We sell pool-care goods to owners of small private pools who have no suction line and no robot.
We want a handheld rechargeable pool vacuum that works under water on the pole they already own, with no hose or cable to the edge.

1. Volume is 50,000 a year.
2. Factory cost should stay under 35 euros, without pole and charger.
3. It works fully submerged down to 3 m (IP68), in chlorinated water and in the sun.
4. It runs for 40 minutes on a charge and recharges overnight, within 8 hours.
5. With a clean filter it moves 50 litres a minute against 0.1 bar.
6. It holds 1.2 litres of leaves and sand, and keeps back grains of 0.5 mm and larger. The user can see when it is filling up.
7. It fits 32 mm (1 1/4 in) telescopic pool poles. Their open end takes a 28.6 mm spigot and has two opposite holes for 6.5 mm buttons, 12 mm from the end.
8. It stays on the floor with the pole anywhere between 30 and 75 degrees to it, and does not scratch a vinyl liner.
9. It is at most 300 mm wide, for use on pool steps, and at most 750 mm long without the pole, for the shelf.
10. It weighs at most 2.0 kg dry.
11. When it is lifted out, the dirt stays in and the water runs out.
12. The user opens, empties and rinses it without tools.
13. It survives a 50 N push along the pole, a 1 N·m twist on the switch, and a 50 N press on whatever releases it for emptying.

---

**What 3 m and 40 minutes demand**

At 3 m the water presses with 0.029 MPa (1000 × 9.81 × 3). Moving 50 L/min against 0.1 bar is 8.3 W of water power. A small brushed motor giving 16 W at its shaft (35 mN·m at 4,400 rpm) draws about 27 W, so 40 minutes takes 18 Wh. Three 2.0 Ah lithium cells hold 22 Wh.

The canister also fills with roughly 2 L of water. That has to leave before the user carries the unit away.

**Where pump, dirt and pole go**

| Choice | Taken | Alternative | Why it loses |
|---|---|---|---|
| Pump | behind the filter | before it | leaves and grit would reach vanes that run 1 mm from their casing |
| Motor | brushed, dry, direct drive | brushless, flooded | saves the shaft seals but needs a three-phase drive, against the 35 euro aim |
| Cells | three | two | 14.8 Wh is short of 18 Wh |
| Pole | beside the body, 53.5 mm off its axis | on the axis | takes the rear face from switch and charging port, and adds 31 mm of length |
| Switch | magnet and reed through the wall | shaft through the wall | one more moving seal |
| Opening | bayonet with a latch | screws | needs a tool |

From pole to floor the order is power unit, clear canister with a filter cone, then a pivoting head. The offset pole costs a moment of 2.7 N·m at a 50 N push (50 × 0.0535), which the 145 mm rim and the bayonet carry.

**Keeping one chamber dry**

Motor, cells and board share one chamber in the housing. A 2.5 mm O-ring in a 1.8 mm gland closes it, with 28% nominal squeeze. The pool presses the inner cover shut with 267 N (0.0294 × π × 53.75²). Two lip seals guard the 4 mm shaft.

The charging pins are moulded into the rear wall and potted from inside together with the light pipe. A relief valve opens at 0.2 bar if a cell vents.

**A 34 mm impeller on the motor's shaft**

The water alone asks for 18 mN·m (8.3 W at 461 rad/s) and the motor is rated at 35. Impeller and seals together must therefore be at least 52% efficient, which is demanding for an open wheel this small. If a trial falls short, it needs a front shroud or a stronger motor. There is no reducer.

The impeller hangs on the motor's own bearings. They may see up to 9 N of thrust (0.1 bar over the 34 mm disc). Filtered water enters a 26 mm eye, passes seven guide vanes and leaves through six slots that blow back along the pole, away from the floor.

**Dirt in, water out**

The cone holds about 1.5 L inside 0.25 mm mesh. A 30 mm silicone flap covers its 26 mm inlet and falls shut when the flow stops. An umbrella valve near the nose opens outward to drain the filtered side; suction holds it closed. A foam pad on the inlet guard presses the cone onto its seat and takes up its end play.

**A head that follows the floor**

The neck's barrel turns on two 12 mm trunnions, from 25 to 85 degrees. It stops on the head shell at one end and on the hood at the other. A rear skirt 2 mm above the floor and a front lip at 5 mm shape the suction. Averaged over front, rear and both ends, the water enters at about 0.34 m/s. Three plastic wheels and nylon bristles touch the liner.

**Pieces at 50,000 a year**

At this volume moulds pay, so nearly every plastic piece is injection moulded, with drafted walls of about 2.5 mm on the large ones.

| Pieces | Material | Process |
|---|---|---|
| Housing, collar, inlet guard, knob, pole adapter | ASA, for sun | injection moulding |
| Canister, neck, hood, head shell, light pipe | clear PC | injection moulding |
| Inner cover | PBT-GF30, for stiffness | injection moulding |
| Impeller, cone handle | PP-GF30 | injection moulding |
| Filter cage | PP | moulded over two pressed 316 mesh halves |
| Cone base, brush blocks, drain seat | PP | injection moulding |
| Latch, wheels, pole clips, seal retainer | acetal | injection moulding |
| Battery cover | flame-retardant ABS | injection moulding |
| Drain valve, port plug, canister seal | silicone | pressed |
| Inlet flap; pads | silicone; foam | die-cut |
| Motor plate; cell strips; drain screen | galvanised steel; nickel silver; 316 mesh | stamped |
| Charge pins; handle pins | gold-plated brass; 316 stainless | cold headed |
| Latch spring | 304 stainless | coiled |

Motor, cells, shaft seals, O-rings, relief valve, magnet, plugs, bristle tufts and screws are bought.

**Leads that stay inside**

No cable leaves the chamber. Battery, motor and thermistor each have their own plug on the round board. The leads lie in loops of 150 mm or more, so the drive can stand beside the housing while it is plugged in. Forks on the inner cover keep the battery's leads off the seal.

The stalled motor would draw 7.6 A. The board therefore starts it on a ramp, behind a 4 A fuse and a cell protection that opens at 5 A.

**Assembly and repair**

1. Pot the pins and light pipe, then screw in the board.
2. Build seals, motor and cells onto the inner cover, plug in and close with six screws.
3. Test the chamber for leaks through the relief valve's seat, then fit the valve.
4. Add impeller, collar, canister seal and guard with six more screws.
5. Fit knob, port plug and latch spring to the power unit.
6. Put drain and filter cone into the canister, plug it onto the head's neck and turn the power unit on. Then pin the latch and push in the pole adapter.

To empty it, the user presses the latch, turns the power unit 70 degrees, lifts the cone out by its handle and twists off its base. To reach the cells, a repairer removes the twelve screws of pump and cover, then three on the battery cover.

**Check against the brief**

| Need | Verdict |
|---|---|
| 1. 50,000 a year | suits the moulding, stamping and heading chosen; cavities and cycle times are to be worked out |
| 2. 35 euros | not costed, which has to happen before release; brushed motor, direct drive and moulded snap fits serve it |
| 3. 3 m, IP68, chlorine, sun | to be tested; PC, PP and acetal need UV-stabilised grades, acetal and the NBR seals a soak in chlorinated water, and the latch spring 316 instead of 304 |
| 4. Run time, charge | to be tested: 49 min from full cells (22.2 Wh / 27 W), but the diode in the charging path leaves them a little short of full; charging takes 5 h at 0.4 A plus the taper |
| 5. 50 L/min at 0.1 bar | to be tested |
| 6. Dirt | volume met, 1.5 L; grain size missed at one joint, see below; view of the filling to be tested |
| 7. Pole | met: 28.6 mm spigot, 6.5 mm buttons at 12 mm |
| 8. Pole angle, liner | angle range met, 25 to 85 degrees; staying down under water and scratching to be tested |
| 9. Size | met: about 265 mm over the bristles, about 680 mm long at worst |
| 10. Mass | to be weighed; estimated at 1.8 kg |
| 11. Lifting out | to be tested |
| 12. No tools | met: latch, bayonet, cone handle and twist-off base all work by hand |
| 13. Abuse loads | to be tested; the socket clip's button sees 1.9 MPa (50 N / 26 mm²), the switch's stop 8 MPa in bending; the latch's ears and pin still need a sum for 50 N |

Weak spots:

- The cone base's sleeve has about 0.4 mm of gap in the cage, and up to 0.8 mm on one side if it sits off centre. A 0.5 mm grain can pass there, though not through the mesh. This joint needs a closer fit or a lip.
- As a plain plate held at its seal, the inner cover would bow about 1 mm at 3 m (2.5 mm thick, 9 GPa). Ribs and hub reduce that, but any bow widens the gap before the vanes and costs flow. Its real bow has to be calculated and, if too large, the ribs deepened.
- 0.34 m/s under the head is modest for wet sand; if any stays behind in use, the front lip must come lower.
- Each of the knob's two stop ribs takes 122 N at 1 N·m and is thinner than the stop it meets. Their bending stress must be worked out, and the ribs thickened to suit.

design.py (build123d, millimetres) builds the pieces and their assembly, and ends with product, the parts list, where each made piece names the folder of its shop programs. Its other words: bodies: what moves as one, the first standing still; joins: how the copies of a body hold; joints: a tree, each at 0 in the pose drawn; after: joints that move first; holds_by: the pair that keeps a setting, or hand, or load; stops: copies that meet at the end of a range; rolls: how it runs on the floor; springs: their two ends; cables: drawn only; order: each copy with the way it comes from, and how far; show: about six seconds of the product at work; stands: false if it is held, hung or bolted down; comes_out: pulls right out; slack: loose by nature, but captive; along: threaded on before the wire is fixed; bends: pressed aside as the other moves; limbs: a latch, tab or flap that bends as part of its piece; yearly: how many are made in a year; spec: the ratings, loads, sizes and flows of such a product; turn: leaves its place by turning; drives: what moves each axis. Part 1 of 3:

FILE: design.py
"""Cordless pool vacuum: power unit, canister with filter cone, and a pivoting brush head."""
import math

from build123d import *


# The head lies on the floor with its pivot above the origin. Sizes of the body run along its
# own x from the canister's rim toward the nose; its z points to the pole socket, and angles
# about its axis count from there.
LEAN, LEAN_LOW, LEAN_HIGH = 45, 25, 85  # body to floor
PIVOT_X, PIVOT_Z = 391, 31
WALL = 2.5
DRAFT = math.tan(math.radians(1))
SHUT_OFF = 3.5  # degrees of lean where the steel of a mould shuts on steel
CORNER_R, ROOT_R = WALL / 2, 0.6  # inside corners between walls, and at the roots of ribs
CUT = Mode.SUBTRACT
X, Y, Z = Vector(1, 0, 0), Vector(0, 1, 0), Vector(0, 0, 1)

# Thread-forming screws 2.9, with a wider pilot in PC and glass-filled PBT
SCREW_D, PILOT_D, HARD_PILOT_D, CLEAR_D, BOSS_D = 2.9, 2.3, 2.5, 3.2, 6
SMALL_SCREW_D, SMALL_CLEAR_D = 2.2, 2.5

# Housing
REAR_X, RIM_R, RIM_L, BAND_R, BAND_X = -97, 72.5, 5, 70.4, -13
SKIN_ROWS = [(REAR_X, 40.3, 18.55), (-92, 42.2, 18.65), (-87, 44.1, 18.75), (-80, 46.8, 18.85), (-63, 53.2, 19.1), (-45, 60, 19.4), (-30, 65.3, 19.6),
             (-20, 68, 19.75), (-10, 69.4, 19.9), (0, 70, 20.05)]  # x, radius of body, radius of socket
BLEND_R, FACET_X, FACET_Z = 10, -25, 71  # the facet ends the socket's hump
BELLY_R, BELLY_SLOPE, REAR_ROUND = 38.1, 0.372, 2  # the sunken lower cone
CREASE = [(-104, 39), (-86, 45), (-67, 53), (-50, 61), (-39, 72), (-32, 90), (-28, 110), (-25.5, 128), (-24, 140)]  # x, angle
POLE_Z, SOCKET_X, SOCKET_END, SOCKET_R, SOCKET_BORE = 53.5, -122, -66, 18.2, 30.9
SEAL_R, SEAL_CORD, GLAND_L, GLAND_W = 53.75, 2.5, 1.8, 3.3  # dry chamber; the gland allows for the give of cover and bosses
COVER_SKIRT_H, COVER_SKIRT_GAP, COVER_ROOT_R, GLAND_CORNER_R = 16, 22, 0.9, 0.4  # the gland's outer wall, its gap under the latch, and the walls' roots
COVER_SCREW_R, COVER_SCREWS = 61.5, (30, 86, 142, 218, 274, 330)  # the outlet lies between the lowest two
CLOCK_R, CLOCK_W, COVER_KEY, COLLAR_KEYS = 62, 2, 73, (105, 255)  # keys in the inner cover's rim
OUTLET_X, OUTLET_R, OUTLET_ANGLE, OUTLET_PITCH, OUTLETS = -41, 66.3, 9.4, 10.8, 6

# Pole adapter and clips
ADAPTER_X, ADAPTER_D, PLUG_D = -211, 28.6, 30.5  # spigot for a 32 mm (1 1/4 in) pool pole
POLE_BUTTON_X, SOCKET_BUTTON_X, BUTTON_D, POLE_BUTTON_Z, SOCKET_BUTTON_Z = -134, -77, 6.5, 19.5, 24
CLIP_L, CLIP_W, CLIP_T, CLIP_R, ADAPTER_WAIST = 28, 8, 1.6, 11.2, -25
BUTTON_PLAY, DISH_Z, CHANNEL_D, CHANNEL_Z = 0.4, 17.9, 8, 16.6  # heights above the socket's axis

# Switch knob, charging port and lamp
KNOB_R, KNOB_TOP_R, KNOB_H, KNOB_GAP, KNOB_TURN = 13.5, 11, 18, 0.3, 90
POST_D, POST_H, MAGNET_R, MAGNET_D, MAGNET_H, STOP_W = 6, 12, 8, 5, 5, 6
KNOB_SHOULDER = POST_H - KNOB_GAP - 0.2
KNOB_CORD, KNOB_BORE_R, KNOB_LEAD_L, KNOB_LEAD, KNOB_GLAND_L, POST_STEP_D = 1.5, 4.15, 1.6, 18, 2, 7.8  # the O-ring's seat; its lead-in in mm and degrees
PORT_Z, PORT_PITCH, PORT_W, PORT_H, PORT_L, PORT_FLOOR, CONTACT_D = -24, 7, 14, 7, 6, 1, 2
RECEPTACLE_D, RECEPTACLE_L = 3, 4  # the board slides onto the pins with two of them
LAMP_Y, LAMP_Z, LAMP_D = -15, PORT_Z, 3
WELL_W, WELL_H, POTTING_H = 7, 2, 1.8  # round the pins and the light pipe
VENT_Y, VENT_Z, VENT_D, VENT_STEM, VENT_HOLE_R, VENT_HOLE_D = 21, -12, 12, 3, 3.6, 1.8  # the dry chamber's relief valve

# Latch
LATCH_X, LATCH_Z, LATCH_PIN_D, LATCH_HOLE, LATCH_PIN_L, LATCH_TURN = -3, 71.5, 2, 1.98, 32, 10
LATCH_R, LATCH_OFFSET, LATCH_UNDER, LATCH_W, LATCH_FLUTES = 14, 5.5, 4, 14, 36
CATCH_X, CATCH_Z, HOOK_W, HOOK_PLAY, LEG_L, CATCH_RIB_R = 11.5, 74.3, 8, 0.8, 13, 1  # the hook's play is more than the bayonet's
SPRING_X, SPRING_D, SPRING_WIRE, SPRING_COILS, SPRING_FREE = -7.8, 5, 0.6, 13, 28
SPRING_Z = SEAL_R + 0.3
SPRING_L = LATCH_Z + LATCH_UNDER - SPRING_Z

# Board and its plugs
BOARD_X, BOARD_T, BOARD_R, BOARD_SCREW_R, BOARD_SCREWS = REAR_X + 7, 1.6, 32, 27, (50, -50)
VH_PITCH, XH_PITCH = 3.96, 2.5  # JST VH and XH
BATTERY_PLUG, MOTOR_PLUG, SENSOR_PLUG = (0, 24), (-25, 2), (25, 2)

# Motor (550 size) and shaft seals
MOTOR_X, MOTOR_D, MOTOR_L, MOTOR_PILOT, MOTOR_HOLES = -14, 35.8, 57, 13, 25
SHAFT_D, STUB_D, SHAFT_FLAT, THRUST_T = 4, 3, 1.1, 0.5
PILOT_L, TERMINAL_Y = 4.5, 13
PLATE_T, PLATE_L, PLATE_W, PLATE_HOLES = 2, 58, 20, 48
LIP_SEAL_D, LIP_SEAL_L, RETAINER_L, RETAINER_FLAT = 10, 4, 2, 5.6

# Battery: three 18650 cells on an arc under the motor
CELL_D, CELL_L, CELL_R, CELL_STEP, CELL_X = 18.4, 65, 31, 35, -2.3
CELL_BUTTON_H, CELL_RING_T = 1.2, 0.3
STRIP_T, STRIP_W, TAB_L, TONGUE_L, TONGUE_W, PAD_T, PAD_GAP, PAD_W = 0.3, 6, 12, 9, 4, 3, 2, 10
CELL_ANGLES = [180 - CELL_STEP, 180, 180 + CELL_STEP]
VALLEY_R, VALLEYS, LEAD_WAY_W, LEAD_WAY_L = 37.5, [180 - CELL_STEP / 2, 180 + CELL_STEP / 2], 8, 16  # the leads lie between the cells
NEST_H, NEST_WALL, FORK_R, FORK_H, FORK_GAP, FORKS = 6.5, 1.6, 46, 16, 2.1, (125, 235)
PACK_WALL, PACK_EAR, PACK_MOUTH, PACK_SCREWS = 1.8, 2.5, -7, ((33, 112), (46.7, 180), (33, 248))
PACK_FLOOR = CELL_X - CELL_L - STRIP_T - PAD_GAP

# Pump
IMPELLER_X, IMPELLER_R, DISC_T, HUB_D, HUB_L = 4, 17, 2, 8, 10
VANE_H, VANE_ANGLE, VANE_ROOT_R, VANE_TIP_R, VANES, VANE_GAP = 8, 21, 11, 16, 4, 1
SHROUD_X, EYE_R, GUIDE_R, GUIDE_ANGLE, GUIDES = IMPELLER_X + DISC_T + VANE_H + VANE_GAP, 13, 25, 60, 7
COLLAR_L, COLLAR_R, COLLAR_BORE_R, GUARD_R, GUARD_T, GUARD_L = 33, 67.7, 65.3, 67, 2.3, 5
PUMP_SCREW_R, PUMP_SCREWS, POST_CORE_L = 60, range(0, 360, 60), 19.5
COVER_GATE_R = COLLAR_BORE_R - 1.1
RING_X, RING_R, RING_WALL, RING_LIP_R = 28.5, 65.5, 0.7, 67.95  # the canister's lip seal
BAYONET_X, BAYONET_RIB_R, BAYONET_RIB_L, BAYONET_END = 14, 69.6, 3, 98
BAYONET_START, BAYONET_TURN, RAMP_L, RAMP_H = -63, 70, 22, 1.2
LUG_R, LUG_Y, LUG_W = 68.1, 36, {1: 19, -1: 12}  # the upper lug is too wide for the lower one's gap

# Canister and drain
CANISTER_ARC = [(28, 71.7), (176, 55.5), (321, 23)]
NOSE_X, NOZZLE_X, NOZZLE_R, SPIGOT_X = 321, 340, 17.3, 308
DRAIN_X, DRAIN_Z, DRAIN_R, DRAIN_BORE, DRAIN_SEAT_L = 347, 29, 13, 21.4, 9
DRAIN_BARB_Z, SCREEN_D = 4.6, 21
DRAIN_RIBS, DRAIN_RIB_L = (-75, -45, -15, 15, 45, 75), 16
TAB_ROOT_X, TAB_X, TAB_W, TAB_SLIT, TAB_BARB_R, RELEASE_W, RELEASE_Z = 314.5, 335, 10, 1, 16.1, 4, 19.4  # the neck's catch
KEY_L, KEY_W = 6, {-1: 4, 1: 7}  # unequal, so that the neck goes in one way only

# Filter cone
CAGE_X, BEAD_R, BEAD_L = 72, 58.5, 8
CAGE_ROWS = [(90, 57.2, 54.1), (130, 54, 51.6), (170, 49, 46.8), (210, 42, 39.8), (250, 33.5, 31.3), (290, 24.6, 22.4)]  # x, outside, inside
WINDOW_L, WINDOW_ANGLE, WINDOWS, MESH_T, MESH_GAP, MESH_TRIM = 28, 23, 10, 0.35, 1, 0.1
FLAP_TONGUE, FLAP_TOP, FLAP_HOLE = 11, 21, 2.2
SEAT_X, SEAT_BORE_R, CONE_NOSE_R = 295, 13, 19.7
FLAP_R, FLAP_T, FLAP_TURN, FLAP_PEG_Y, FLAP_PEG_Z = 15, 1.2, 80, 3, 18.6
BASE_X, BASE_R, BASE_RIM_L, SLEEVE_R, SLEEVE_L, LOCK_X, LOCK_W = 48, 66.5, 8, 54, 31, 66.5, 7
CONE_PLAY, CUSHION_D, CUSHION_T, CUSHION_SET = 1.5, 22, 8, 5.5  # a foam pad takes up the cone's end play
RIDGE_Y, RIDGE_Z, RIDGE_T, RIDGE_LEAD = 5, 23.2, 1.9, 6.5
DIMPLE_X, DIMPLE_D, DIMPLE_ANGLES = 65, 9, (64, 244)  # from the handle's axis
HANDLE_ANGLE, HANDLE_X, HANDLE_R, HANDLE_W, HANDLE_T, HANDLE_POST_R = 23, 42.5, 62, 6, 3.5, 54.5
HANDLE_PIN_D, HANDLE_SEAT_D, HANDLE_EYE_D = 3, 2.97, 3.5

# Neck and hood
BARREL_R, BARREL_Y, TRUNNION_D, TRUNNION_L, PIVOT_GAP = 19, 33, 12, 5.3, 0.3
NECK_R, NECK_WALL, PORT_X = 15, 2.2, 7.5
NECK_ROWS = [(NOZZLE_X - PIVOT_X, 15), (-47, 15.15), (-42, 15.45), (-33, 16.8), (-25, 20), (-18, 25), (-11, 28), (-7, 29)]  # x, half width
HOOD_R, HOOD_Y, HOOD_SLOT_Y, HOOD_SCREW_X, HOOD_SCREW_Y = 21.5, 41, 28, 10, 43.6
HOOD_RELIEF, HOOD_BAND_W, HOOD_CAP_R, APRON_ANGLE = 0.7, 5, 17, 35

# Head
HEAD_FRONT, HEAD_REAR, HEAD_Y, HEAD_REAR_Y, HEAD_STEP = 59, -66.5, 118, 86, -23
DECK_Z, TOP_Z, EDGE_Z = 10.5, 15.5, 8
SKIRT_X, SKIRT_Z, FRONT_LIP_X, FRONT_LIP_Z, SKIRT_Y, SKIRT_T = -24.2, 2, 21, 5, 92, 1.7  # walls of the suction channel
WHEEL_R, WHEEL_W, AXLE_D, AXLE_L, SPOKES, SPOKE_T, WHEEL_CORNER_R = 11, 18, 3, 26, 4, 1.2, 1
WHEELS = [(44, 0), (-51, -67), (-51, 67)]
BRUSH_X, BRUSH_Y, BRUSH_R, BRUSH_W, BRUSH_ARC, BRUSH_WAY = 26, 83, 37.5, 11, 95, 52
BRUSH_Z, BRUSH_H = 14.5, 7
BARB_Z, BARB_W, ARM_T, ARM_L = 3, 3, 1.1, 8.5
GROOVE_R, GROOVE_W, GROOVE_ARC = 34.5, 2, 81  # in the top of a corner brush
BRUSH_SCREW_R, BRUSH_BOSS_D, BRUSH_FLOOR = 33.8, 4.5, 2.6
TUFT_D, TUFT_STEP, TUFT_LEAN, TUFT_DEPTH, INNER_TUFT_R, OUTER_TUFT_R = 3.5, 15, 40, 4, 29, 33.5
BRISTLE_BITE, OUTER_TUFT_L = 1, 24  # free, the bristles reach so far below the wheels
OUTER_BEND, INNER_BEND, REAR_BEND, FLOOR_PRESS = 5, 31, 35, 0.25  # degrees by which the floor bends the tufts, and how far their tips press into it
REAR_BRUSH_X, REAR_BRUSH_L, REAR_BRUSH_W, REAR_BRUSH_Z, REAR_TUFTS, REAR_TUFT_PITCH = -44, 54, 10, 11, 7, 7
INNER_TUFT_L, REAR_TUFT_L = BRUSH_Z + TUFT_DEPTH + BRISTLE_BITE, REAR_BRUSH_Z + TUFT_DEPTH + 1 + BRISTLE_BITE


def across(x):
    """The plane square to the body's axis at x; its own axes are y and z."""
    return Plane.YZ.offset(x)


def around(x, radius, angle):
    """The point at a radius from the body's axis, an angle round from the top."""
    return Vector(x, -radius * math.sin(math.radians(angle)), radius * math.cos(math.radians(angle)))


def spoke(x, angle):
    """The plane square to the body's axis at x, with its own x pointing outward at that angle."""
    return Plane((x, 0, 0), x_dir=around(0, 1, angle), z_dir=X)


def polar(radius, angle):
    return radius * math.cos(math.radians(angle)), radius * math.sin(math.radians(angle))


def outline(plane, points):
    """A closed sketch; a point given as [x, y] is the middle of an arc between its neighbours, and one given as (x, y, radius) is a rounded corner."""
    with BuildSketch(plane) as sketch:
        with BuildLine():
            for k, start in enumerate(points):
                after = points[(k + 1) % len(points)]
                if isinstance(after, list):
                    ThreePointArc(start[:2], tuple(after), points[(k + 2) % len(points)][:2])
                elif not isinstance(start, list):
                    Line(start[:2], after[:2])
        make_face()
        for x, y, radius in (point for point in points if len(point) == 3):
            fillet(sketch.vertices().sort_by_distance((x, y, 0))[0], radius)
    return sketch.sketch


def turn(points, axis=Axis.X, mode=Mode.ADD):
    """Revolves (along, radius) points about an axis."""
    side = Y if abs(axis.direction.Y) < 0.9 else X
    plane = Plane(axis.position, x_dir=axis.direction, z_dir=axis.direction.cross(side))
    return revolve(outline(plane, points), axis, mode=mode)


def peg(start, way, length, d_start, d_end=None, mode=Mode.ADD):
    """A round peg or hole, tapered if it has two diameters."""
    plane = Plane(start, z_dir=way)
    add(Solid.make_cylinder(d_start / 2, length, plane) if d_end is None else Solid.make_cone(d_start / 2, d_end / 2, length, plane), mode=mode)


def pilot(start, way, depth, d=PILOT_D):
    """A drafted hole for a thread-forming screw or a tuft; d holds at half its depth."""
    peg(start, way, depth, d + 0.011 * depth, d - 0.011 * depth, CUT)


def block(xs, ys, zs, mode=Mode.ADD):
    add(Solid.make_box(*(abs(b - a) for a, b in (xs, ys, zs)), Plane((min(xs), min(ys), min(zs)))), mode=mode)


def pad(plane, us, vs, height, mode=Mode.ADD, draft=1.5):
    """A drafted block that stands on a plane and narrows as it rises."""
    lean = abs(height) * math.tan(math.radians(draft))
    (u0, u1), (v0, v1) = sorted(us), sorted(vs)
    loft([outline(plane.offset(h), [(u0 + s, v0 + s), (u1 - s, v0 + s), (u1 - s, v1 - s), (u0 + s, v1 - s)])
          for h, s in ((0, 0), (height, lean))], ruled=True, mode=mode)


def edge_near(*point):
    return min(edges(), key=lambda edge: (edge.center() - Vector(point)).length)


def sector(plane, r0, r1, a0, a1):
    mid = (a0 + a1) / 2
    return outline(plane, [polar(r1, a0), list(polar(r1, mid)), polar(r1, a1), polar(r0, a1), list(polar(r0, mid)), polar(r0, a0)])


def saddle(x, body_r, socket_r, blend_r):
    """Section of the housing: the body's circle and the socket's, run together by two blends."""
    a, b = body_r + blend_r, socket_r + blend_r
    z = (a * a - b * b + POLE_Z ** 2) / (2 * POLE_Z)
    centre, pole = Vector(math.sqrt(a * a - z * z), z), Vector(0, POLE_Z)
    low, high = centre * (body_r / a), pole + (centre - pole) * (socket_r / b)
    mid = centre + ((low + high) / 2 - centre).normalized() * blend_r
    return outline(across(x), [(low.X, low.Y), [mid.X, mid.Y], (high.X, high.Y), [0, POLE_Z + socket_r], (-high.X, high.Y),
                               [-mid.X, mid.Y], (-low.X, low.Y), [0, -body_r]])


def belly(inset):
    """What the sunken lower cone takes from the housing, behind and under the crease."""
    r = lambda x: BELLY_R + BELLY_SLOPE * (x - REAR_X) - inset
    sections = []
    for y in (-80, -10, 10, 80):
        points = [Vector(x + inset, y, abs(y) / math.tan(math.radians(angle)) + inset) for x, angle in CREASE]
        corners = [points[-1], Vector(points[-1].X + 1.5, y, -110), Vector(-110, y, -110), Vector(-110, y, points[0].Z), points[0]]
        sections.append(Face(Wire([Edge.make_spline(points, parameters=list(range(len(points)))), *map(Edge.make_line, corners, corners[1:])])))
    flat = r(REAR_X) - REAR_ROUND
    rounded = [(-112, flat), (REAR_X - 0.1, flat), [REAR_X + 0.5, r(REAR_X) - 0.3], (REAR_X + REAR_ROUND, r(REAR_X + REAR_ROUND))]
    with BuildPart() as sunk:
        loft(sections, ruled=True)
        turn([(-112, 0), *([(-112, r(-112))] if inset else rounded), (-15, r(-15)), (-15, 0)], mode=CUT)
    return sunk.part


def housing_room(wall):
    """The inside of the housing, for a wall of that thickness."""
    with BuildPart() as room:
        loft([saddle(x, r - wall * (1.07 if x < -20 else 1), s - 1.55 * wall, BLEND_R + wall) for x, r, s in SKIN_ROWS])
        add(belly(1.07 * wall), mode=CUT)
        block((REAR_X - 1, REAR_X + wall), (-80, 80), (-80, 80), CUT)
        peg((REAR_X, 0, POLE_Z), X, SOCKET_END + wall - REAR_X, SOCKET_BORE + 2 * wall - 0.2, SOCKET_BORE + 2 * wall - 1.2, CUT)
    return room.part


def port_outline(x, grow):
    """The charging socket is keyed: square at one end and round at the other."""
    w, h = PORT_W / 2 + grow, PORT_H / 2 + grow
    return outline(across(x), [(-w, PORT_Z - h), (w - h, PORT_Z - h), [w, PORT_Z], (w - h, PORT_Z + h), (-w, PORT_Z + h)])


def button_hole():
    """Its mouth is dished, so that a fingertip sinks the button as far as the channel in the socket."""
    r = (BUTTON_D + BUTTON_PLAY) / 2
    with BuildPart() as hole:
        turn([(14, 0), (14, r - 0.04), (DISH_Z, r), (DISH_Z + 1.5, r + 2), (64, r + 2.6), (64, 0)], Axis((SOCKET_BUTTON_X, 0, POLE_Z), Z))
    return hole.part


def outlets():
    """Slots under the band, which blow back along the pole and away from the floor."""
    slots = []
    for k in range(OUTLETS):
        angle, half = 180 + (k - (OUTLETS - 1) / 2) * OUTLET_PITCH, OUTLET_ANGLE / 2
        with BuildPart() as slot:
            loft([sector(spoke(x, angle), SEAL_R + 2, OUTLET_R - s, s * 0.7 - half, half - s * 0.7) for x, s in ((0, 0), (OUTLET_X, 0.7))], ruled=True)
        slots.append(slot.part)
    return slots


def well_outline(x, grow):
    """Round the light pipe and both charging pins, inside the rear wall."""
    with BuildSketch(across(x)) as sketch:
        with Locations(((LAMP_Y + PORT_PITCH / 2) / 2, PORT_Z)):
            SlotCenterToCenter(PORT_PITCH / 2 - LAMP_Y, WELL_W + 2 * grow)
    return sketch.sketch


CONTACT_TAIL = BOARD_X + BOARD_T + 1.2 - REAR_X
CHARGE_PIN_PROFILE = [(-5, 0), (-5, CONTACT_D / 2 - 0.2), (-4.7, CONTACT_D / 2), (0.25, CONTACT_D / 2), (0.25, 1.8), (1.25, 1.8), (1.25, CONTACT_D / 2),
                      (CONTACT_TAIL - 0.3, CONTACT_D / 2), (CONTACT_TAIL, CONTACT_D / 2 - 0.2), (CONTACT_TAIL, 0)]
CHARGE_PINS = [Pos(REAR_X, side * PORT_PITCH / 2, PORT_Z) * Rot(0, 90, 0) for side in (-1, 1)]


def latch_window():
    with BuildPart() as window:
        pad(Plane.XY.offset(120), (SPRING_X - 3.9, 1), (-LATCH_W / 2 - 0.8, LATCH_W / 2 + 0.8), LATCH_Z - 126, draft=0.7)
    return window.part


def spring_seat():
    with BuildPart() as seat:
        peg((SPRING_X, 0, SPRING_Z), Z, LATCH_Z - SPRING_Z, SPRING_D + 0.3, SPRING_D + 0.8)
    return seat.part


def facet():
    with BuildPart() as cutter:
        extrude(outline(Plane.XZ, [(FACET_X - 3, FACET_Z + 3.6), (FACET_X + 9, FACET_Z), (1, FACET_Z), (1, 120), (FACET_X - 3, 120)]), 14, both=True)
    return cutter.part


def make_housing():
    floor, gland, pin = REAR_X + WALL, -GLAND_L, make_charge_pin()
    with BuildPart() as inside:
        add(housing_room(WALL))
        fillet(edges().filter_by_position(Axis.X, floor - 0.1, floor + 0.1), CORNER_R)
        # Ring wall of the dry chamber and the bosses of its cover
        turn([(gland, SEAL_R - 1.2), (gland, SEAL_R + 1.2), (-66, SEAL_R + 1.8), (-66, SEAL_R - 1.8)], mode=CUT)
        # Where the end of the pole socket meets both faces of the ring wall, and the skin above it
        cap, r = SOCKET_END + WALL, SOCKET_BORE / 2 - 0.2
        for z in (SEAL_R - 2, SEAL_R + 2):
            fillet(edge_near(cap, 0, z), CORNER_R)
        cove = [(cap - 1, r - 2), (cap - 0.1, r - 2), (cap + 0.05, r - 0.05, CORNER_R), (cap + 2, r + 0.1), (cap + 2, r + 1), (cap - 1, r + 1)]
        revolve(outline(Plane((0, 0, POLE_Z), x_dir=X, z_dir=X.cross(around(0, 1, -100))), cove), Axis((0, 0, POLE_Z), X), 200, mode=CUT)
        for angle in COVER_SCREWS:
            peg(around(0, COVER_SCREW_R, angle), -X, 40, BOSS_D - 0.2, BOSS_D + 0.6, CUT)
        pad(spoke(-34, COVER_KEY), (CLOCK_R - 0.4, RIM_R), (-CLOCK_W / 2 - 0.36, CLOCK_W / 2 + 0.36), 34, CUT, 0.6)
        # Two ribs catch the latch's legs while the canister is off
        for side in (-1, 1):
            pad(across(SOCKET_END + 2), (side * (LATCH_W / 2 - 2.6), side * (LATCH_W / 2 + 0.3)), (SEAL_R - 1, LATCH_Z - LEG_L + 2.5), LATCH_X - SOCKET_END - 4.75, CUT, 0.6)
        fillet([edge_near((SOCKET_END + LATCH_X) / 2, side * y, SEAL_R + 1.2) for side in (-1, 1) for y in (LATCH_W / 2 - 2.3, LATCH_W / 2)], CATCH_RIB_R)
    with BuildPart() as housing:
        loft([saddle(*row, BLEND_R) for row in SKIN_ROWS])
        peg((SOCKET_X, 0, POLE_Z), X, REAR_X - SOCKET_X, 2 * SOCKET_R, 2 * SKIN_ROWS[0][2])
        add([belly(0), facet()], mode=CUT)
        turn([(BAND_X - 2, 60), (BAND_X - 2, BAND_R - 2.4), (BAND_X, BAND_R - 0.2), (-RIM_L - 1, BAND_R), (-RIM_L + 1, RIM_R - 0.1), (0, RIM_R), (0, 60)])
        # Cheeks and pin bosses of the latch
        for side in (-1, 1):
            pad(across(0), (side * LATCH_W / 2, side * (LATCH_W / 2 + 2.8)), (LATCH_Z - 3, LATCH_Z + 3.1), LATCH_X - 6, draft=0.7)
            pad(across(0), (side * (LATCH_W / 2 + 2), side * (LATCH_PIN_L / 2 + 1)), (LATCH_Z - 3, LATCH_Z + 2.2), LATCH_X - 2.6, draft=0.7)
        add(inside.part, mode=CUT)
        turn([(SOCKET_X, 0), (SOCKET_X, SOCKET_BORE / 2 + 0.6), (SOCKET_X + 0.6, SOCKET_BORE / 2), (SOCKET_END, SOCKET_BORE / 2 - 0.55, CORNER_R), (SOCKET_END, 0)],
             Axis((0, 0, POLE_Z), X), CUT)
        # The pressed button leaves by a channel along the top of the socket
        peg((SOCKET_BUTTON_X, 0, POLE_Z + CHANNEL_Z - CHANNEL_D / 2), -X, SOCKET_BUTTON_X - SOCKET_X, CHANNEL_D, CHANNEL_D + 0.8, CUT)
        add([button_hole(), latch_window(), spring_seat(), *outlets()], mode=CUT)
        pad(spoke(0, COVER_KEY), (CLOCK_R, COLLAR_BORE_R - 0.4), (-CLOCK_W / 2, CLOCK_W / 2), WALL - 0.2, draft=3)  # clocks the inner cover
        peg((LATCH_X, -20, LATCH_Z), Y, 40, LATCH_HOLE, mode=CUT)
        for angle in COVER_SCREWS:
            pilot(around(0, COVER_SCREW_R, angle), -X, 12)
        # Blind post and stop of the switch knob; a step on the post keeps the O-ring beyond the knob's lead-in
        peg((REAR_X, 0, 0), -X, POST_H, POST_D, POST_D - 0.25)
        peg((REAR_X, 0, 0), -X, KNOB_GAP + KNOB_LEAD_L, POST_STEP_D + 0.1, POST_STEP_D)
        pilot((REAR_X - POST_H, 0, 0), X, POST_H - 1)
        pad(across(REAR_X), (-STOP_W / 2, STOP_W / 2), (-10.2, -6.2), -3)
        # Charging socket with its moulded-in pins, lamp hole, their potting well and the board's bosses
        loft([port_outline(REAR_X, 1.8), port_outline(REAR_X - PORT_L, 1.7)], ruled=True)
        loft([port_outline(REAR_X - PORT_FLOOR, 0), port_outline(REAR_X - PORT_L, 0.1)], ruled=True, mode=CUT)
        loft([well_outline(floor, 1.4), well_outline(floor + WELL_H, 1.3)], ruled=True)
        extrude(well_outline(floor, 0), WELL_H, mode=CUT)
        add([place * pin for place in CHARGE_PINS], mode=CUT)
        peg((REAR_X, LAMP_Y, LAMP_Z), X, WALL, LAMP_D + 0.1, mode=CUT)
        for angle in BOARD_SCREWS:
            peg(around(floor, BOARD_SCREW_R, angle), X, BOARD_X - floor, 5, 4.8)
            pilot(around(BOARD_X, BOARD_SCREW_R, angle), -X, 5.5, 1.75)
        # Seat of the relief valve inside a guard rim; the chamber is leak-tested through it before the valve goes in
        rim = VENT_D / 2 + 0.8
        turn([(0, rim), (3, rim + 0.1), (3, rim + 1.4), (0, rim + 1.5)], Axis((REAR_X, VENT_Y, VENT_Z), -X))
        with BuildSketch(across(REAR_X)), Locations((VENT_Y, VENT_Z)):
            Circle(VENT_STEM / 2)
            with PolarLocations(VENT_HOLE_R, 4):
                Circle(VENT_HOLE_D / 2)
        extrude(amount=WALL, mode=CUT)
    return housing.part


def make_pole_adapter():
    """Its origin is at the socket's mouth."""
    rear, front = ADAPTER_X - SOCKET_X, SOCKET_END - SOCKET_X - 0.5
    r, plug = ADAPTER_D / 2, PLUG_D / 2
    with BuildPart() as adapter:
        turn([(rear, r - 2.1), (rear, r - 0.8), (rear + 0.8, r), (0, r), (0, plug), (front - 1, plug - 0.55), (front, plug - 1.2),
              (front, r - 2.1), (ADAPTER_WAIST, r - 2.9)])
        peg((POLE_BUTTON_X - SOCKET_X, 0, -20), Z, 40, BUTTON_D + BUTTON_PLAY, mode=CUT)
        peg((SOCKET_BUTTON_X - SOCKET_X, 0, 0), Z, 20, BUTTON_D + BUTTON_PLAY, mode=CUT)
    return adapter.part


def button_core(tip):
    """One pin hollows the buttons from below, up to the skin of the top one."""
    with BuildPart() as core:
        peg((0, 0, tip - 1.5), -Z, 50, 2.8, 3.8)
    return core.part


def spring_clip(buttons, reach):
    """A V spring whose buttons stand at the origin's x."""
    bend = 3.5
    def vee(y, thin):
        outer, inner = reach - thin, reach - CLIP_T + thin
        return outline(Plane.XZ.offset(y), [(5, outer), (-5, outer), (-CLIP_L, bend - thin), [-CLIP_L - bend + thin + 0.7, 0], (-CLIP_L, thin - bend), (-5, -outer), (5, -outer),
                                            (5, -inner), (-4.8, -inner), (-CLIP_L + 0.3, CLIP_T - bend - thin), [-CLIP_L - bend + CLIP_T - thin + 0.7, 0],
                                            (-CLIP_L + 0.3, bend - CLIP_T + thin), (-4.8, inner), (5, inner)])
    with BuildPart() as clip:
        loft([vee(-CLIP_W / 2, 0.06), vee(0, 0), vee(CLIP_W / 2, 0.06)], ruled=True)
        for side, tip in buttons:
            r = BUTTON_D / 2
            turn([(reach - 0.8, 0), (reach - 0.8, r), (tip - 2.8, r), [tip - 0.9, r - 0.85], (tip, 0.6), (tip, 0)], Axis((0, 0, 0), Z * side))
        add(button_core(buttons[0][1]), mode=CUT)
    return clip.part


def make_pole_clip():
    return spring_clip([(1, POLE_BUTTON_Z), (-1, POLE_BUTTON_Z)], CLIP_R + 0.1)


def make_socket_clip():
    return spring_clip([(1, SOCKET_BUTTON_Z)], CLIP_R + 0.7)


def make_switch_knob():
    """Stands on z = 0, its open side toward the housing. The inside"""
    shoulder, bore, gland = KNOB_SHOULDER, POST_D / 2 + 0.1, KNOB_LEAD_L + KNOB_GLAND_L
    mouth = KNOB_BORE_R + KNOB_LEAD_L * math.tan(math.radians(KNOB_LEAD))  # wider than the free O-ring
    with BuildPart() as knob:
        turn([(0, KNOB_R - 1.8), (0, KNOB_R), (KNOB_H - 1, KNOB_TOP_R + 0.2), (KNOB_H, KNOB_TOP_R - 0.8), (KNOB_H, 5), (shoulder, 4.8), (shoulder, bore),
              (gland, bore + 0.1), (gland, KNOB_BORE_R - 0.02), (KNOB_LEAD_L, KNOB_BORE_R, 1), (0, mouth, 0.2), (0, 5.5), (shoulder - 2, 5.6), (shoulder - 0.5, 6.4), (KNOB_H - 2, 6.6),
              (KNOB_H - 2, KNOB_TOP_R - 1.4)], Axis.Z)
        # The magnet's pocket, and two ribs from hub to skirt that meet the housing's stop at off and on
        with BuildPart(mode=Mode.PRIVATE) as pocket:
            peg((MAGNET_R, 0, 0), Z, KNOB_H - 1.5, MAGNET_D + 2.6, MAGNET_D + 3)
            for angle, side in ((180, -1), (180 + KNOB_TURN, 1)):
                pad(Plane.XY.rotated((0, 0, angle)).offset(KNOB_H - 1.5), (0, KNOB_R), (side * (STOP_W / 2 - 0.1), side * (STOP_W / 2 + 2.2)), 1.5 - KNOB_H, draft=0.6)
            peg((0, 0, 0), Z, KNOB_H - 1.5, 2 * KNOB_R - 1, 2 * KNOB_TOP_R - 1, Mode.INTERSECT)
            peg((0, 0, 0), Z, KNOB_H, 10, mode=CUT)
        add(pocket.part)
        peg((MAGNET_R, 0, 0), Z, MAGNET_H, MAGNET_D + 0.1, mode=CUT)
        peg((MAGNET_R, 0, MAGNET_H), Z, KNOB_H - MAGNET_H - 3.5, MAGNET_D - 1.2, MAGNET_D - 2, CUT)
        peg((0, 0, shoulder), Z, KNOB_H - shoulder, 9.7, 10.1, CUT)
    return knob.part


def make_latch():
    """A rocker; its origin is on the pin."""
    top, hook = LATCH_UNDER + 6, CATCH_X - LATCH_X + HOOK_PLAY
    middle = Axis((LATCH_OFFSET, 0, 0), Z)
    with BuildPart() as latch:
        turn([(LATCH_UNDER, LATCH_R - 2), (LATCH_UNDER, LATCH_R), (top - 2.8, LATCH_R - 0.3), (top - 1.8, LATCH_R - 1.5), [top - 0.5, 7], (top, 1.5), (top, 0),
              (top - 2, 0), (top - 2, 1.5), [top - 2.4, 6.5], (top - 3.5, LATCH_R - 2.2)], middle)
        with Locations((LATCH_OFFSET, 0, LATCH_UNDER + 2.5)), PolarLocations(LATCH_R + 0.15, LATCH_FLUTES, 180 / LATCH_FLUTES):
            Cone(0.5, 0.75, 5, mode=CUT)
        # Ears with legs, hook with its lead-in, and spring seat
        for side in (-1, 1):
            with BuildPart(mode=Mode.PRIVATE) as ear:
                extrude(outline(Plane.XZ, [(-3.3, top - 2.6), (-3.1, 0), (-2.3, -LEG_L), (0.1, -LEG_L), (2.5, -2), (2.6, 0), (2.9, top - 1.6)]), LATCH_W, both=True)
                pad(Plane.XY.offset(top), (-5, 5), (side * (LATCH_W / 2 - 2.3), side * (LATCH_W / 2 + 0.1)), -top - LEG_L, Mode.INTERSECT, 0.6)
            add(ear.part)
        peg((0, -10, 0), Y, 20, LATCH_PIN_D + 0.2, mode=CUT)
        pad(Plane.XY.offset(LATCH_UNDER + 2.8), (hook - 0.1, hook + 3), (-HOOK_W / 2, HOOK_W / 2), -LATCH_UNDER - 2.1, draft=1)
        extrude(outline(Plane.XZ, [(hook + 1.1, 0.6), (hook + 3.1, 0.6), (hook + 3.1, 2.3)]), HOOK_W, both=True, mode=CUT)
        peg((SPRING_X - LATCH_X, 0, LATCH_UNDER), Z, 3.3, SPRING_D + 0.2, SPRING_D + 0.4)
        peg((SPRING_X - LATCH_X, 0, LATCH_UNDER), -Z, 6, 3.4, 2)
    return latch.part


def make_latch_spring():
    with BuildPart() as spring:
        peg((0, 0, 0), Z, SPRING_L, SPRING_D)
        peg((0, 0, 0), Z, SPRING_L, SPRING_D - 2 * SPRING_WIRE, mode=CUT)
    return spring.part


def make_light_pipe():
    with BuildPart() as pipe:
        turn([(-1.2, 0), (-1.2, 2.4), (0, 2.8), (0, LAMP_D / 2), (5, LAMP_D / 2 - 0.06), (5, 0)], Axis.Z)
    return pipe.part


def make_charge_pin():
    with BuildPart() as pin:
        turn(CHARGE_PIN_PROFILE, Axis.Z)
    return pin.part


def make_port_plug():
    """Shuts the charging socket under water."""
    with BuildPart() as plug:
        extrude(port_outline(-PORT_L - 1.5, 1.7), 1.5)
        loft([port_outline(-PORT_L, 0.5), port_outline(-2.5, 0.45), port_outline(-1.5, -0.1)], ruled=True)
        for side in (-1, 1):
            peg((-1.5, side * PORT_PITCH / 2, PORT_Z), -X, 4, CONTACT_D + 0.6, mode=CUT)
        block((-PORT_L - 1.5, -PORT_L), (-3, 3), (PORT_Z + PORT_H / 2, PORT_Z + PORT_H / 2 + 4.5))
    return plug.part


def make_board():
    """Its x is the body's y and its y the body's z."""
    with BuildPart() as board:
        with BuildSketch():
            Circle(BOARD_R)
            with Locations(*[tuple(around(0, BOARD_SCREW_R, angle))[1:] for angle in BOARD_SCREWS]):
                Circle(SMALL_CLEAR_D / 2, mode=CUT)
            with Locations((-PORT_PITCH / 2, PORT_Z), (PORT_PITCH / 2, PORT_Z)):
                Circle(RECEPTACLE_D / 2 + 0.05, mode=CUT)
            for place, poles, pitch, hole in ((BATTERY_PLUG, 4, VH_PITCH, 1.7), (MOTOR_PLUG, 2, VH_PITCH, 1.7), (SENSOR_PLUG, 2, XH_PITCH, 1)):
                with Locations(place), GridLocations(pitch, 0, poles, 1):
                    Circle(hole / 2, mode=CUT)
        extrude(amount=BOARD_T)
    return board.part


def make_inner_cover():
    """Shuts the dry chamber, and carries motor, seals, battery and pump."""
    seat, plate, posts = 0.5 - 2 * LIP_SEAL_L, MOTOR_X + PLATE_T, COLLAR_L - WALL
    inner, outer, bore, cell = SEAL_R - GLAND_W / 2, SEAL_R + GLAND_W / 2, SHAFT_D / 2 + 0.7, CELL_D / 2 + 0.15
    # A nest holds the front ends of the cells, and is open where the leads leave
    with BuildPart() as nest:
        for angle in CELL_ANGLES:
            turn([(-1, 0), (-1, cell + 2 * NEST_WALL), (0, cell + 2 * NEST_WALL), (0, cell + NEST_WALL + 0.25, COVER_ROOT_R), (NEST_H, cell + NEST_WALL + 0.1), (NEST_H, 0)],
                 Axis(around(0, CELL_R, angle), -X))
        for angle in CELL_ANGLES:
            turn([(0, 0), (0, cell, COVER_ROOT_R), (NEST_H - 0.6, cell + 0.1), (NEST_H, cell + 0.6), (NEST_H, 0)], Axis(around(0, CELL_R, angle), -X), CUT)
        loft([kidney(across(0), PAD_W / 2 + 1), kidney(across(-NEST_H), PAD_W / 2 + 1.2)], ruled=True, mode=CUT)
        for angle in VALLEYS:
            pad(spoke(-NEST_H, angle), (CELL_R, inner), (-6, 6), NEST_H, CUT)
    with BuildPart() as cover:
        turn([(WALL, bore), (WALL, COLLAR_BORE_R - 0.8), (WALL - 0.5, COLLAR_BORE_R - 0.3), (0, COLLAR_BORE_R - 0.3),
              (0, outer + 1.75, COVER_ROOT_R), (-COVER_SKIRT_H, outer + 1.55), (-COVER_SKIRT_H, outer + 0.6), (1 - COVER_SKIRT_H, outer + 0.18), (0, outer, GLAND_CORNER_R),
              (0, inner, GLAND_CORNER_R), (-3, inner - 0.05), (-4, inner - 0.5), (-4, inner - 1.6), (0, inner - 1.7, COVER_ROOT_R),
              (0, 8.6), (plate, 8.4), (plate, MOTOR_PILOT / 2 + 0.5), (plate + 0.5, MOTOR_PILOT / 2 + 0.1), (seat, MOTOR_PILOT / 2 + 0.05),
              (seat, LIP_SEAL_D / 2 + 0.3), (seat + 0.5, LIP_SEAL_D / 2 + 0.02), (0.5, LIP_SEAL_D / 2 - 0.06), (0.5, bore)])
        # The gland's outer wall is a deep skirt, which holds the cover on the O-ring between its screws; it is low under the latch
        pad(spoke(-COVER_SKIRT_H, 0), (inner, COLLAR_R), (-COVER_SKIRT_GAP / 2, COVER_SKIRT_GAP / 2), COVER_SKIRT_H - 4, CUT, 3)
        add(nest.part)
        # Two bays in the rim pass the water to the housing's outlets; three notches take the keys of housing and collar
        for side in (-1, 1):
            extrude(sector(spoke(-COVER_ROOT_R, 180), outer + 1.8, COLLAR_R, side * 4.5, side * 33.5), COVER_ROOT_R + WALL, dir=X, mode=CUT)
        for angle in (COVER_KEY, *COLLAR_KEYS):
            pad(spoke(WALL, angle), (CLOCK_R - 0.3, COLLAR_R), (-CLOCK_W / 2 - 0.2, CLOCK_W / 2 + 0.2), -WALL, CUT, 0)
        # The gate lies on the tongue between the bays, which is set back so that its vestige stays clear of the collar
        block((0, WALL), (-10, 10), (-COVER_GATE_R, -COLLAR_R), CUT)
        # Two forks keep the battery's leads off the seal
        for angle in FORKS:
            for side in (-1, 1):
                pad(spoke(0, angle), (FORK_R + side * FORK_GAP / 2, FORK_R + side * (FORK_GAP / 2 + 2)), (-2.5, 2.5), -FORK_H, draft=0.6)
        for angle in COVER_SCREWS:
            peg(around(0, COVER_SCREW_R, angle), X, WALL, CLEAR_D, mode=CUT)
        for angle in PUMP_SCREWS:
            turn([(WALL, 0), (WALL, BOSS_D / 2 + 0.5), (posts - 0.5, BOSS_D / 2), (posts, BOSS_D / 2 - 0.5), (posts, 0)], Axis(around(0, PUMP_SCREW_R, angle), X))
            pilot(around(posts, PUMP_SCREW_R, angle), -X, posts - POST_CORE_L, HARD_PILOT_D)
            peg(around(0, PUMP_SCREW_R, angle), X, POST_CORE_L, 3.6, 3.1, CUT)
        for radius, angle, top in [(PLATE_HOLES / 2, 90, plate), (PLATE_HOLES / 2, 270, plate), *[(*at, PACK_MOUTH) for at in PACK_SCREWS]]:
            peg(around(0, radius, angle), -X, -top, BOSS_D + 0.3, BOSS_D)
            pilot(around(top, radius, angle), X, 0.8 - top, HARD_PILOT_D)
        # Stiffening ribs on the dry side
        for angle in (-60, -20, 20, 60):
            pad(spoke(0, angle), (8, inner - 1), (-0.85, 0.85), -3.5)
    return cover.part


def make_seal_retainer():
    with BuildPart() as ring:
        bore = SHAFT_D / 2 + 0.7
        turn([(0, bore), (0, MOTOR_PILOT / 2 - 0.1), (RETAINER_L - 0.4, MOTOR_PILOT / 2 - 0.1), (RETAINER_L, MOTOR_PILOT / 2 - 0.5), (RETAINER_L, bore)], Axis.Z)
        block((RETAINER_FLAT, MOTOR_PILOT), (-5, 5), (0, RETAINER_L), CUT)  # room for the gate's vestige
    return ring.part


def make_motor_plate():
    with BuildPart() as plate:
        with BuildSketch():
            RectangleRounded(PLATE_L, PLATE_W, 4)
            Circle(MOTOR_PILOT / 2 + 0.1, mode=CUT)
            with GridLocations(MOTOR_HOLES, 0, 2, 1):
                Circle(1.7, mode=CUT)
            with GridLocations(PLATE_HOLES, 0, 2, 1):
                Circle(CLEAR_D / 2, mode=CUT)
        extrude(amount=PLATE_T)
    return plate.part


def kidney(plane, half_width, beyond=0):
    """The outline round the three cells; they lie about the plane's -y."""
    with BuildSketch(plane) as sketch:
        with BuildLine(mode=Mode.PRIVATE):
            arc = CenterArc((0, 0), CELL_R, 270 - CELL_STEP - beyond, 2 * (CELL_STEP + beyond))
        SlotArc(arc, 2 * half_width)
    return sketch.sketch


def lead_ways():
    """Notches in the battery cover's mouth: it slides over the pack with leads and plugs already on."""
    ways = []
    for angle in VALLEYS:
        with BuildPart() as way:
            pad(spoke(PACK_MOUTH, angle), (VALLEY_R, FORK_R), (-LEAD_WAY_W / 2, LEAD_WAY_W / 2), -LEAD_WAY_L, draft=3)
        ways.append(way.part)
    return ways


def make_battery_cover():
    room, taper, back = CELL_D / 2 + 0.3, (PACK_MOUTH - PACK_FLOOR) * DRAFT, PACK_FLOOR - PACK_WALL
    with BuildPart() as cover:
        loft([kidney(across(PACK_MOUTH), room + taper + PACK_WALL), kidney(across(back), room + PACK_WALL)], ruled=True)
        fillet(faces().sort_by(Axis.X)[0].edges(), 1.5 * PACK_WALL)
        for radius, angle in PACK_SCREWS:
            screw, cell = around(PACK_MOUTH, radius, angle), around(PACK_MOUTH, CELL_R, 180 + max(-CELL_STEP, min(CELL_STEP, angle - 180)))
            span = (screw - cell).length
            extrude(outline(Plane(cell, x_dir=screw - cell, z_dir=X), [(0, -6), (span, -3.3), [span + 3.3, 0], (span, 3.3), (0, 6)]), -PACK_EAR)
            peg(screw, -X, PACK_EAR, CLEAR_D, mode=CUT)
        loft([kidney(across(PACK_MOUTH), room + taper), kidney(across(PACK_FLOOR), room)], ruled=True, mode=CUT)
        fillet(edges().filter_by_position(Axis.X, PACK_FLOOR - 0.1, PACK_FLOOR + 0.1), PACK_WALL / 2)
        add(lead_ways(), mode=CUT)
    return cover.part


CELL_PITCH = 2 * CELL_R * math.sin(math.radians(CELL_STEP / 2))
# A tab starts at a cell's centre and a link lies midway between two
LINK_L = CELL_PITCH + STRIP_W
TAB_OUTLINE = [(-TONGUE_W / 2, -TAB_L), (TONGUE_W / 2, -TAB_L), (STRIP_W / 2, STRIP_W / 2), (-STRIP_W / 2, STRIP_W / 2)]
LINK_OUTLINE = [(-TONGUE_W / 2, -STRIP_W / 2), (-TONGUE_W / 2, -TONGUE_L), (TONGUE_W / 2, -TONGUE_L), (TONGUE_W / 2, -STRIP_W / 2),
                (LINK_L / 2, -STRIP_W / 2), (LINK_L / 2, STRIP_W / 2), (-LINK_L / 2, STRIP_W / 2), (-LINK_L / 2, -STRIP_W / 2)]
STRIP_CORNER = 1.5


def strip(points):
    with BuildPart() as part:
        with BuildSketch():
            Polygon(*points, align=None)
            fillet(vertices(), STRIP_CORNER)
        extrude(amount=STRIP_T)
    return part.part


def make_cell_tab():
    return strip(TAB_OUTLINE)


def make_cell_link():
    return strip(LINK_OUTLINE)


def make_cell_pad():
    with BuildPart() as foam:
        extrude(kidney(Plane.XY, PAD_W / 2), PAD_T)
    return foam.part


def make_impeller():
    """Four open, backward-curved vanes: about 50 L/min against 0.1 bar at 4400 rpm, for the motor's rated 35 mN m."""
    growth = VANE_TIP_R / VANE_ROOT_R
    wrap = math.degrees(math.log(growth) / math.tan(math.radians(VANE_ANGLE)))
    def vane(z, half, trim):
        front, back = ([polar(VANE_ROOT_R * growth ** t + s, -wrap * t) for t in (trim, 0.25, 0.5, 0.75, 1 - trim)] for s in (half, -half))
        return outline(Plane.XY.offset(z), [list(p) if k % 2 else p for side in (front, back[::-1]) for k, p in enumerate(side)])
    with BuildPart() as impeller:
        turn([(0, 0), (0, IMPELLER_R), (DISC_T, IMPELLER_R), (DISC_T, HUB_D / 2 + 1.5), (DISC_T + 1.5, HUB_D / 2), (HUB_L, HUB_D / 2 - 0.3), (HUB_L, 0)], Axis.Z)
        blade = loft([vane(DISC_T, 0.85, 0), vane(DISC_T + VANE_H, 0.65, 0.02)], ruled=True, mode=Mode.PRIVATE)
        with PolarLocations(0, VANES):
            add(blade)
        with BuildSketch():
            Circle(STUB_D / 2 + 0.04)
            with Locations((SHAFT_FLAT + 1.04, 0)):
                Rectangle(2, 4, mode=CUT)
        extrude(amount=HUB_L, mode=CUT)
    return impeller.part


def rib_ramps():
    """What the open end of each bayonet rib loses to its ramp, which draws the canister home."""
    with BuildPart() as ramp:
        extrude(outline(Plane.XZ, [(BAYONET_X, RAMP_L / 2), (BAYONET_X, -RAMP_L / 2), (BAYONET_X + RAMP_H, -RAMP_L / 2)]), RIM_R)
        turn([(0, COLLAR_R - 1.1), (0, BAYONET_RIB_R), (COLLAR_L, BAYONET_RIB_R), (COLLAR_L, COLLAR_R - 1.1)], mode=Mode.INTERSECT)
    return [ramp.part, ramp.part.rotate(Axis.X, 180)]

def make_collar():
    """The pump's casing, with the bayonet's ribs outside. Its inside"""
    face, stop_angle = COLLAR_L - WALL, math.degrees(math.asin((LUG_Y - 2.4) / COLLAR_R))
    with BuildPart() as stop:
        turn([(3, COLLAR_R - 1), (3, BAYONET_RIB_R - 0.2), (BAYONET_X, BAYONET_RIB_R), (BAYONET_X, COLLAR_R - 1)])
        extrude(outline(Plane.XY, [(3, 0.3 - LUG_Y), (BAYONET_X, 0.1 - LUG_Y), (BAYONET_X, 2.4 - LUG_Y), (3, 2.2 - LUG_Y)]), RIM_R, mode=Mode.INTERSECT)
    # The upper rib runs on over the top, and leaves a gap that only the narrow lug passes; a third stop ends the way out
    with BuildPart() as ribs:
        for start, end in ((BAYONET_START, BAYONET_END), (178 + stop_angle, 180 + BAYONET_END)):
            profile = [(BAYONET_X, COLLAR_R - 1), (BAYONET_X, BAYONET_RIB_R), (BAYONET_X + 1.8, BAYONET_RIB_R - 0.1), (BAYONET_X + BAYONET_RIB_L, COLLAR_R - 1)]
            revolve(outline(Plane.XZ.rotated((start, 0, 0)), profile), Axis.X, end - start)
        add(rib_ramps(), mode=CUT)
        add([stop.part.rotate(Axis.X, angle) for angle in (0, 180, BAYONET_START + 1.5 - stop_angle)])
    with BuildPart() as collar:
        turn([(0, COLLAR_BORE_R), (0, COLLAR_R - 0.2), (BAYONET_X, COLLAR_R), (RING_X, COLLAR_R - 0.6), (RING_X, RING_R + 0.04, 0.4), (COLLAR_L, RING_R - 0.04),
              (COLLAR_L, 54, 2 * WALL), (SHROUD_X + WALL, 38, WALL), (SHROUD_X + WALL, EYE_R + 1.5), (SHROUD_X + 1, EYE_R), (SHROUD_X, EYE_R), (SHROUD_X, 39, 2 * WALL),
              (face, 55, WALL), (face, 63.6, CORNER_R), (RING_X - 2.2, 63.7, CORNER_R), (RING_X - 3.5, COLLAR_BORE_R - 0.5, CORNER_R)])
        add(ribs.part)
        # Guide vanes round the impeller, and two keys that clock the collar on the inner cover
        for k in range(GUIDES):
            angle = 360 / GUIDES * k
            pad(Plane(around(SHROUD_X, GUIDE_R, angle), x_dir=around(0, 1, angle + GUIDE_ANGLE), z_dir=X), (-7, 7), (-0.95, 0.95), WALL + 0.3 - SHROUD_X, draft=1)
        for angle in COLLAR_KEYS:
            pad(spoke(face, angle), (CLOCK_R, COLLAR_BORE_R + 0.1), (-CLOCK_W / 2 - 0.3, CLOCK_W / 2 + 0.3), 0.3 - face, draft=0.6)
            pad(spoke(RING_X - 1, angle), (COLLAR_BORE_R - 1, COLLAR_BORE_R + 1), (-CLOCK_W / 2 - 0.2, CLOCK_W / 2 + 0.2), 1.3 - RING_X, draft=0.6)
        for angle in PUMP_SCREWS:
            peg(around(face, PUMP_SCREW_R, angle), X, WALL, CLEAR_D, mode=CUT)
    return collar.part


def make_canister_seal():
    """Its thin lip trails toward the rim: the canister slides over it with a few newtons, and suction presses it tight."""
    bore, tip = RING_R - 0.1, RING_X + 0.9
    with BuildPart() as seal:
        turn([(RING_X + 0.2, bore), (COLLAR_L, bore), (COLLAR_L, RING_R + 1.5), (tip, RING_LIP_R), (tip, RING_LIP_R - 0.9),
              (COLLAR_L - 1.6, bore + RING_WALL + 0.45), (COLLAR_L - 1.6, bore + RING_WALL), (RING_X + 0.2, bore + RING_WALL)])
    return seal.part


def make_inlet_guard():
    """Keeps the canister's seal in its groove and fingers out of the pump."""
    with BuildPart() as guard:
        turn([(0, 0), (0, GUARD_R), (GUARD_L - 1, GUARD_R - 0.1), (GUARD_L, GUARD_R - 0.9), (GUARD_L, GUARD_R - 2), (GUARD_T, GUARD_R - 2.2), (GUARD_T, 0)], Axis.Z)
        r = CUSHION_D / 2 + 0.5  # a rim round the cone's pad
        turn([(GUARD_T, r), (GUARD_L, r + 0.1), (GUARD_L, r + 1.4), (GUARD_T, r + 1.5)], Axis.Z)
        with BuildSketch():
            with PolarLocations(31, 18):
                SlotOverall(32, 4)
            with PolarLocations(PUMP_SCREW_R, len(PUMP_SCREWS), 90):
                Circle(CLEAR_D / 2)
        extrude(amount=GUARD_T, mode=CUT)
    return guard.part


def make_cone_pad():
    """Closed-cell foam."""
    with BuildPart() as foam:
        peg((0, 0, 0), Z, CUSHION_T, CUSHION_D)
    return foam.part


def canister_room(wall=WALL):
    """Half section of the canister's inside, from the rim to the nose."""
    thin = WALL - wall
    return [(0, 70.1 + thin), (24, 69.8 + thin), (28, RING_R + 2 + thin), (60, RING_R + 1.6 + thin), [176, 53 + thin], (NOSE_X - wall, 21.1 + thin)]


def bayonet_window(side):
    """Crosses a lug, to take the collar's rib."""
    with BuildPart() as window:
        pad(Plane.XY.offset(side * 100), (BAYONET_X - 0.75, BAYONET_X + BAYONET_RIB_L + 0.75), (-side * (LUG_Y - 1.2), -side * (LUG_Y + LUG_W[side] + 1.2)), -side * 64, draft=0.6)
        peg((0, 0, 0), X, COLLAR_L, 2 * LUG_R - 1, mode=CUT)
    return window.part


def drain_window(side):
    with BuildPart() as window:
        start = DRAIN_X - DRAIN_SEAT_L
        block((start + 1.3, start + DRAIN_BARB_Z + 0.1), (side * 9, side * 100), (DRAIN_Z - 2.7, DRAIN_Z + 2.7))
    return window.part


def neck_window():
    """Takes the barbs of the neck's catch."""
    with BuildPart() as window:
        block((TAB_X - 6.5, TAB_X), (-TAB_W / 2 - 0.1, TAB_W / 2 + 0.1), (-100, 1.5 - NECK_R))
        block((TAB_X, NOZZLE_X), (-RELEASE_W / 2 - 0.3, RELEASE_W / 2 + 0.3), (-100, 1.5 - NECK_R))
    return window.part


def make_canister():
    drain, screen = Axis((0, 0, DRAIN_Z), X), DRAIN_X - DRAIN_SEAT_L - MESH_T
    with BuildPart() as canister:
        turn([(0, 0), (0, RIM_R), CANISTER_ARC[0], list(CANISTER_ARC[1]), CANISTER_ARC[2], (NOSE_X, NOZZLE_R + 0.25), (NOZZLE_X, NOZZLE_R), (NOZZLE_X, 0)])
        peg((230, 0, DRAIN_Z), X, DRAIN_X - 230, 2 * DRAIN_R + 2.4, 2 * DRAIN_R)
        # Catch: a ramp each side lifts the latch, which drops into the notch.
        loft([outline(across(x), [(-15, 70), (-15, 70.9 - drop), (-6, CATCH_Z - drop / 3), (6, CATCH_Z - drop / 3), (15, 70.9 - drop), (15, 70)]) for x, drop in ((0, 0), (CATCH_X + 5.5, 0.6))], ruled=True)
        extrude(outline(Plane.XY.offset(72.15), [(CATCH_X, -HOOK_W / 2 - 0.2), (CATCH_X + 6, -HOOK_W / 2 - 0.3), (CATCH_X + 6, HOOK_W / 2 + 0.3), (CATCH_X, HOOK_W / 2 + 0.2)]), 4, mode=CUT)
        turn([(0, 0), *canister_room(), (NOSE_X - WALL, NOZZLE_R), (SPIGOT_X + 1, NOZZLE_R - 0.15), (SPIGOT_X, NOZZLE_R - 0.9), (SPIGOT_X, SEAT_BORE_R),
              (SPIGOT_X + 2.5, SEAT_BORE_R), (SPIGOT_X + 2.5, NECK_R - 0.15), (NOZZLE_X - 0.6, NECK_R + 0.15), (NOZZLE_X, NECK_R + 0.7), (NOZZLE_X, 0)], mode=CUT)
        turn([(225, 0), (225, 11.7), (screen - 2, 10.6), (screen - 2, 9), (screen, 9), (screen, DRAIN_BORE / 2), (DRAIN_X - 0.5, DRAIN_BORE / 2 + 0.1),
              (DRAIN_X, DRAIN_BORE / 2 + 0.5), (DRAIN_X, 0)], drain, CUT)
        for angle in DRAIN_RIBS:  # ribs in the drain, ahead of its screen
            pad(Plane((screen - 2, 0, DRAIN_Z), x_dir=around(0, 1, angle), z_dir=X), (9.4, 11.6), (-0.75, 0.75), -DRAIN_RIB_L, draft=0.7)
        # Notches of the neck's keys, and the bayonet's lugs
        for side in (-1, 1):
            pad(across(NOZZLE_X), (side * (NECK_R - 1.5), side * (NOZZLE_R + 1)), (-KEY_W[side] / 2 - 0.2, KEY_W[side] / 2 + 0.2), -KEY_L - 0.4, CUT, 1)
            with BuildPart(mode=Mode.PRIVATE) as lug:
                turn([(7, 71), (7, LUG_R + 0.9), (8, LUG_R + 0.1), (27.5, LUG_R - 0.1), (27.5, 71)])
                far = LUG_Y + LUG_W[side]
                extrude(outline(Plane.XY, [(7, -LUG_Y - 0.15), (28, 0.1 - LUG_Y), (28, -far - 0.1), (7, 0.15 - far)]), RIM_R, mode=Mode.INTERSECT)
            add(lug.part.rotate(Axis.X, 90 - 90 * side))
        add([bayonet_window(1), bayonet_window(-1), drain_window(1), drain_window(-1), neck_window()], mode=CUT)
    return canister.part


def make_drain_seat():
    """Stands on the screen at z = 0. Its inside"""
    r = DRAIN_BORE / 2 - 0.1
    with BuildPart() as seat:
        turn([(0, r - 1.3), (0, r - 0.4), (0.6, r), (DRAIN_BARB_Z, r + 0.05), (DRAIN_SEAT_L, r), (DRAIN_SEAT_L, r - 1.3), (5.5, r - 1.4), (5.5, 1.5), (4, 1.5), (4, r - 1.4)], Axis.Z)
        for k in range(4):
            extrude(sector(Plane.XY.offset(4), 3, 7.5, 90 * k + 12, 90 * k + 78), 1.5, mode=CUT)
        for side in (-1, 1):
            extrude(outline(Plane.XZ, [(side * (r - 0.5), 1.8), (side * (r - 0.2), 1.8), (side * (r + 0.55), DRAIN_BARB_Z - 0.4), (side * (r + 0.55), DRAIN_BARB_Z), (side * (r - 0.5), DRAIN_BARB_Z)]), 2.2, both=True)
    return seat.part


def make_drain_valve():
    """An umbrella that suction holds shut."""
    with BuildPart() as valve:
        turn([(-3.8, 0), (-3.8, 1.1), (-2.1, 1.9), (-1.5, 1.9), (-1.5, 1.5), (0.7, 1.5), (0.7, 3), (-0.25, 7.9), (-0.25, 8.6), (0.6, 8.6), (1.8, 3), (1.8, 0)], Axis.Z)
    return valve.part


def make_drain_screen():  # 250 micron woven mesh, drawn as a foil
    with BuildPart() as screen:
        peg((0, 0, 0), Z, MESH_T, SCREEN_D)
    return screen.part


def mesh_profile(out, beyond=0):
    """The cone's inside, or a face so much further out; it may run beyond both ends."""
    (x0, r0), *rows, (x1, r1) = [(x, inner + out) for x, _, inner in CAGE_ROWS]
    return [(x0 - beyond, r0), *rows, (x1 + beyond, r1)]
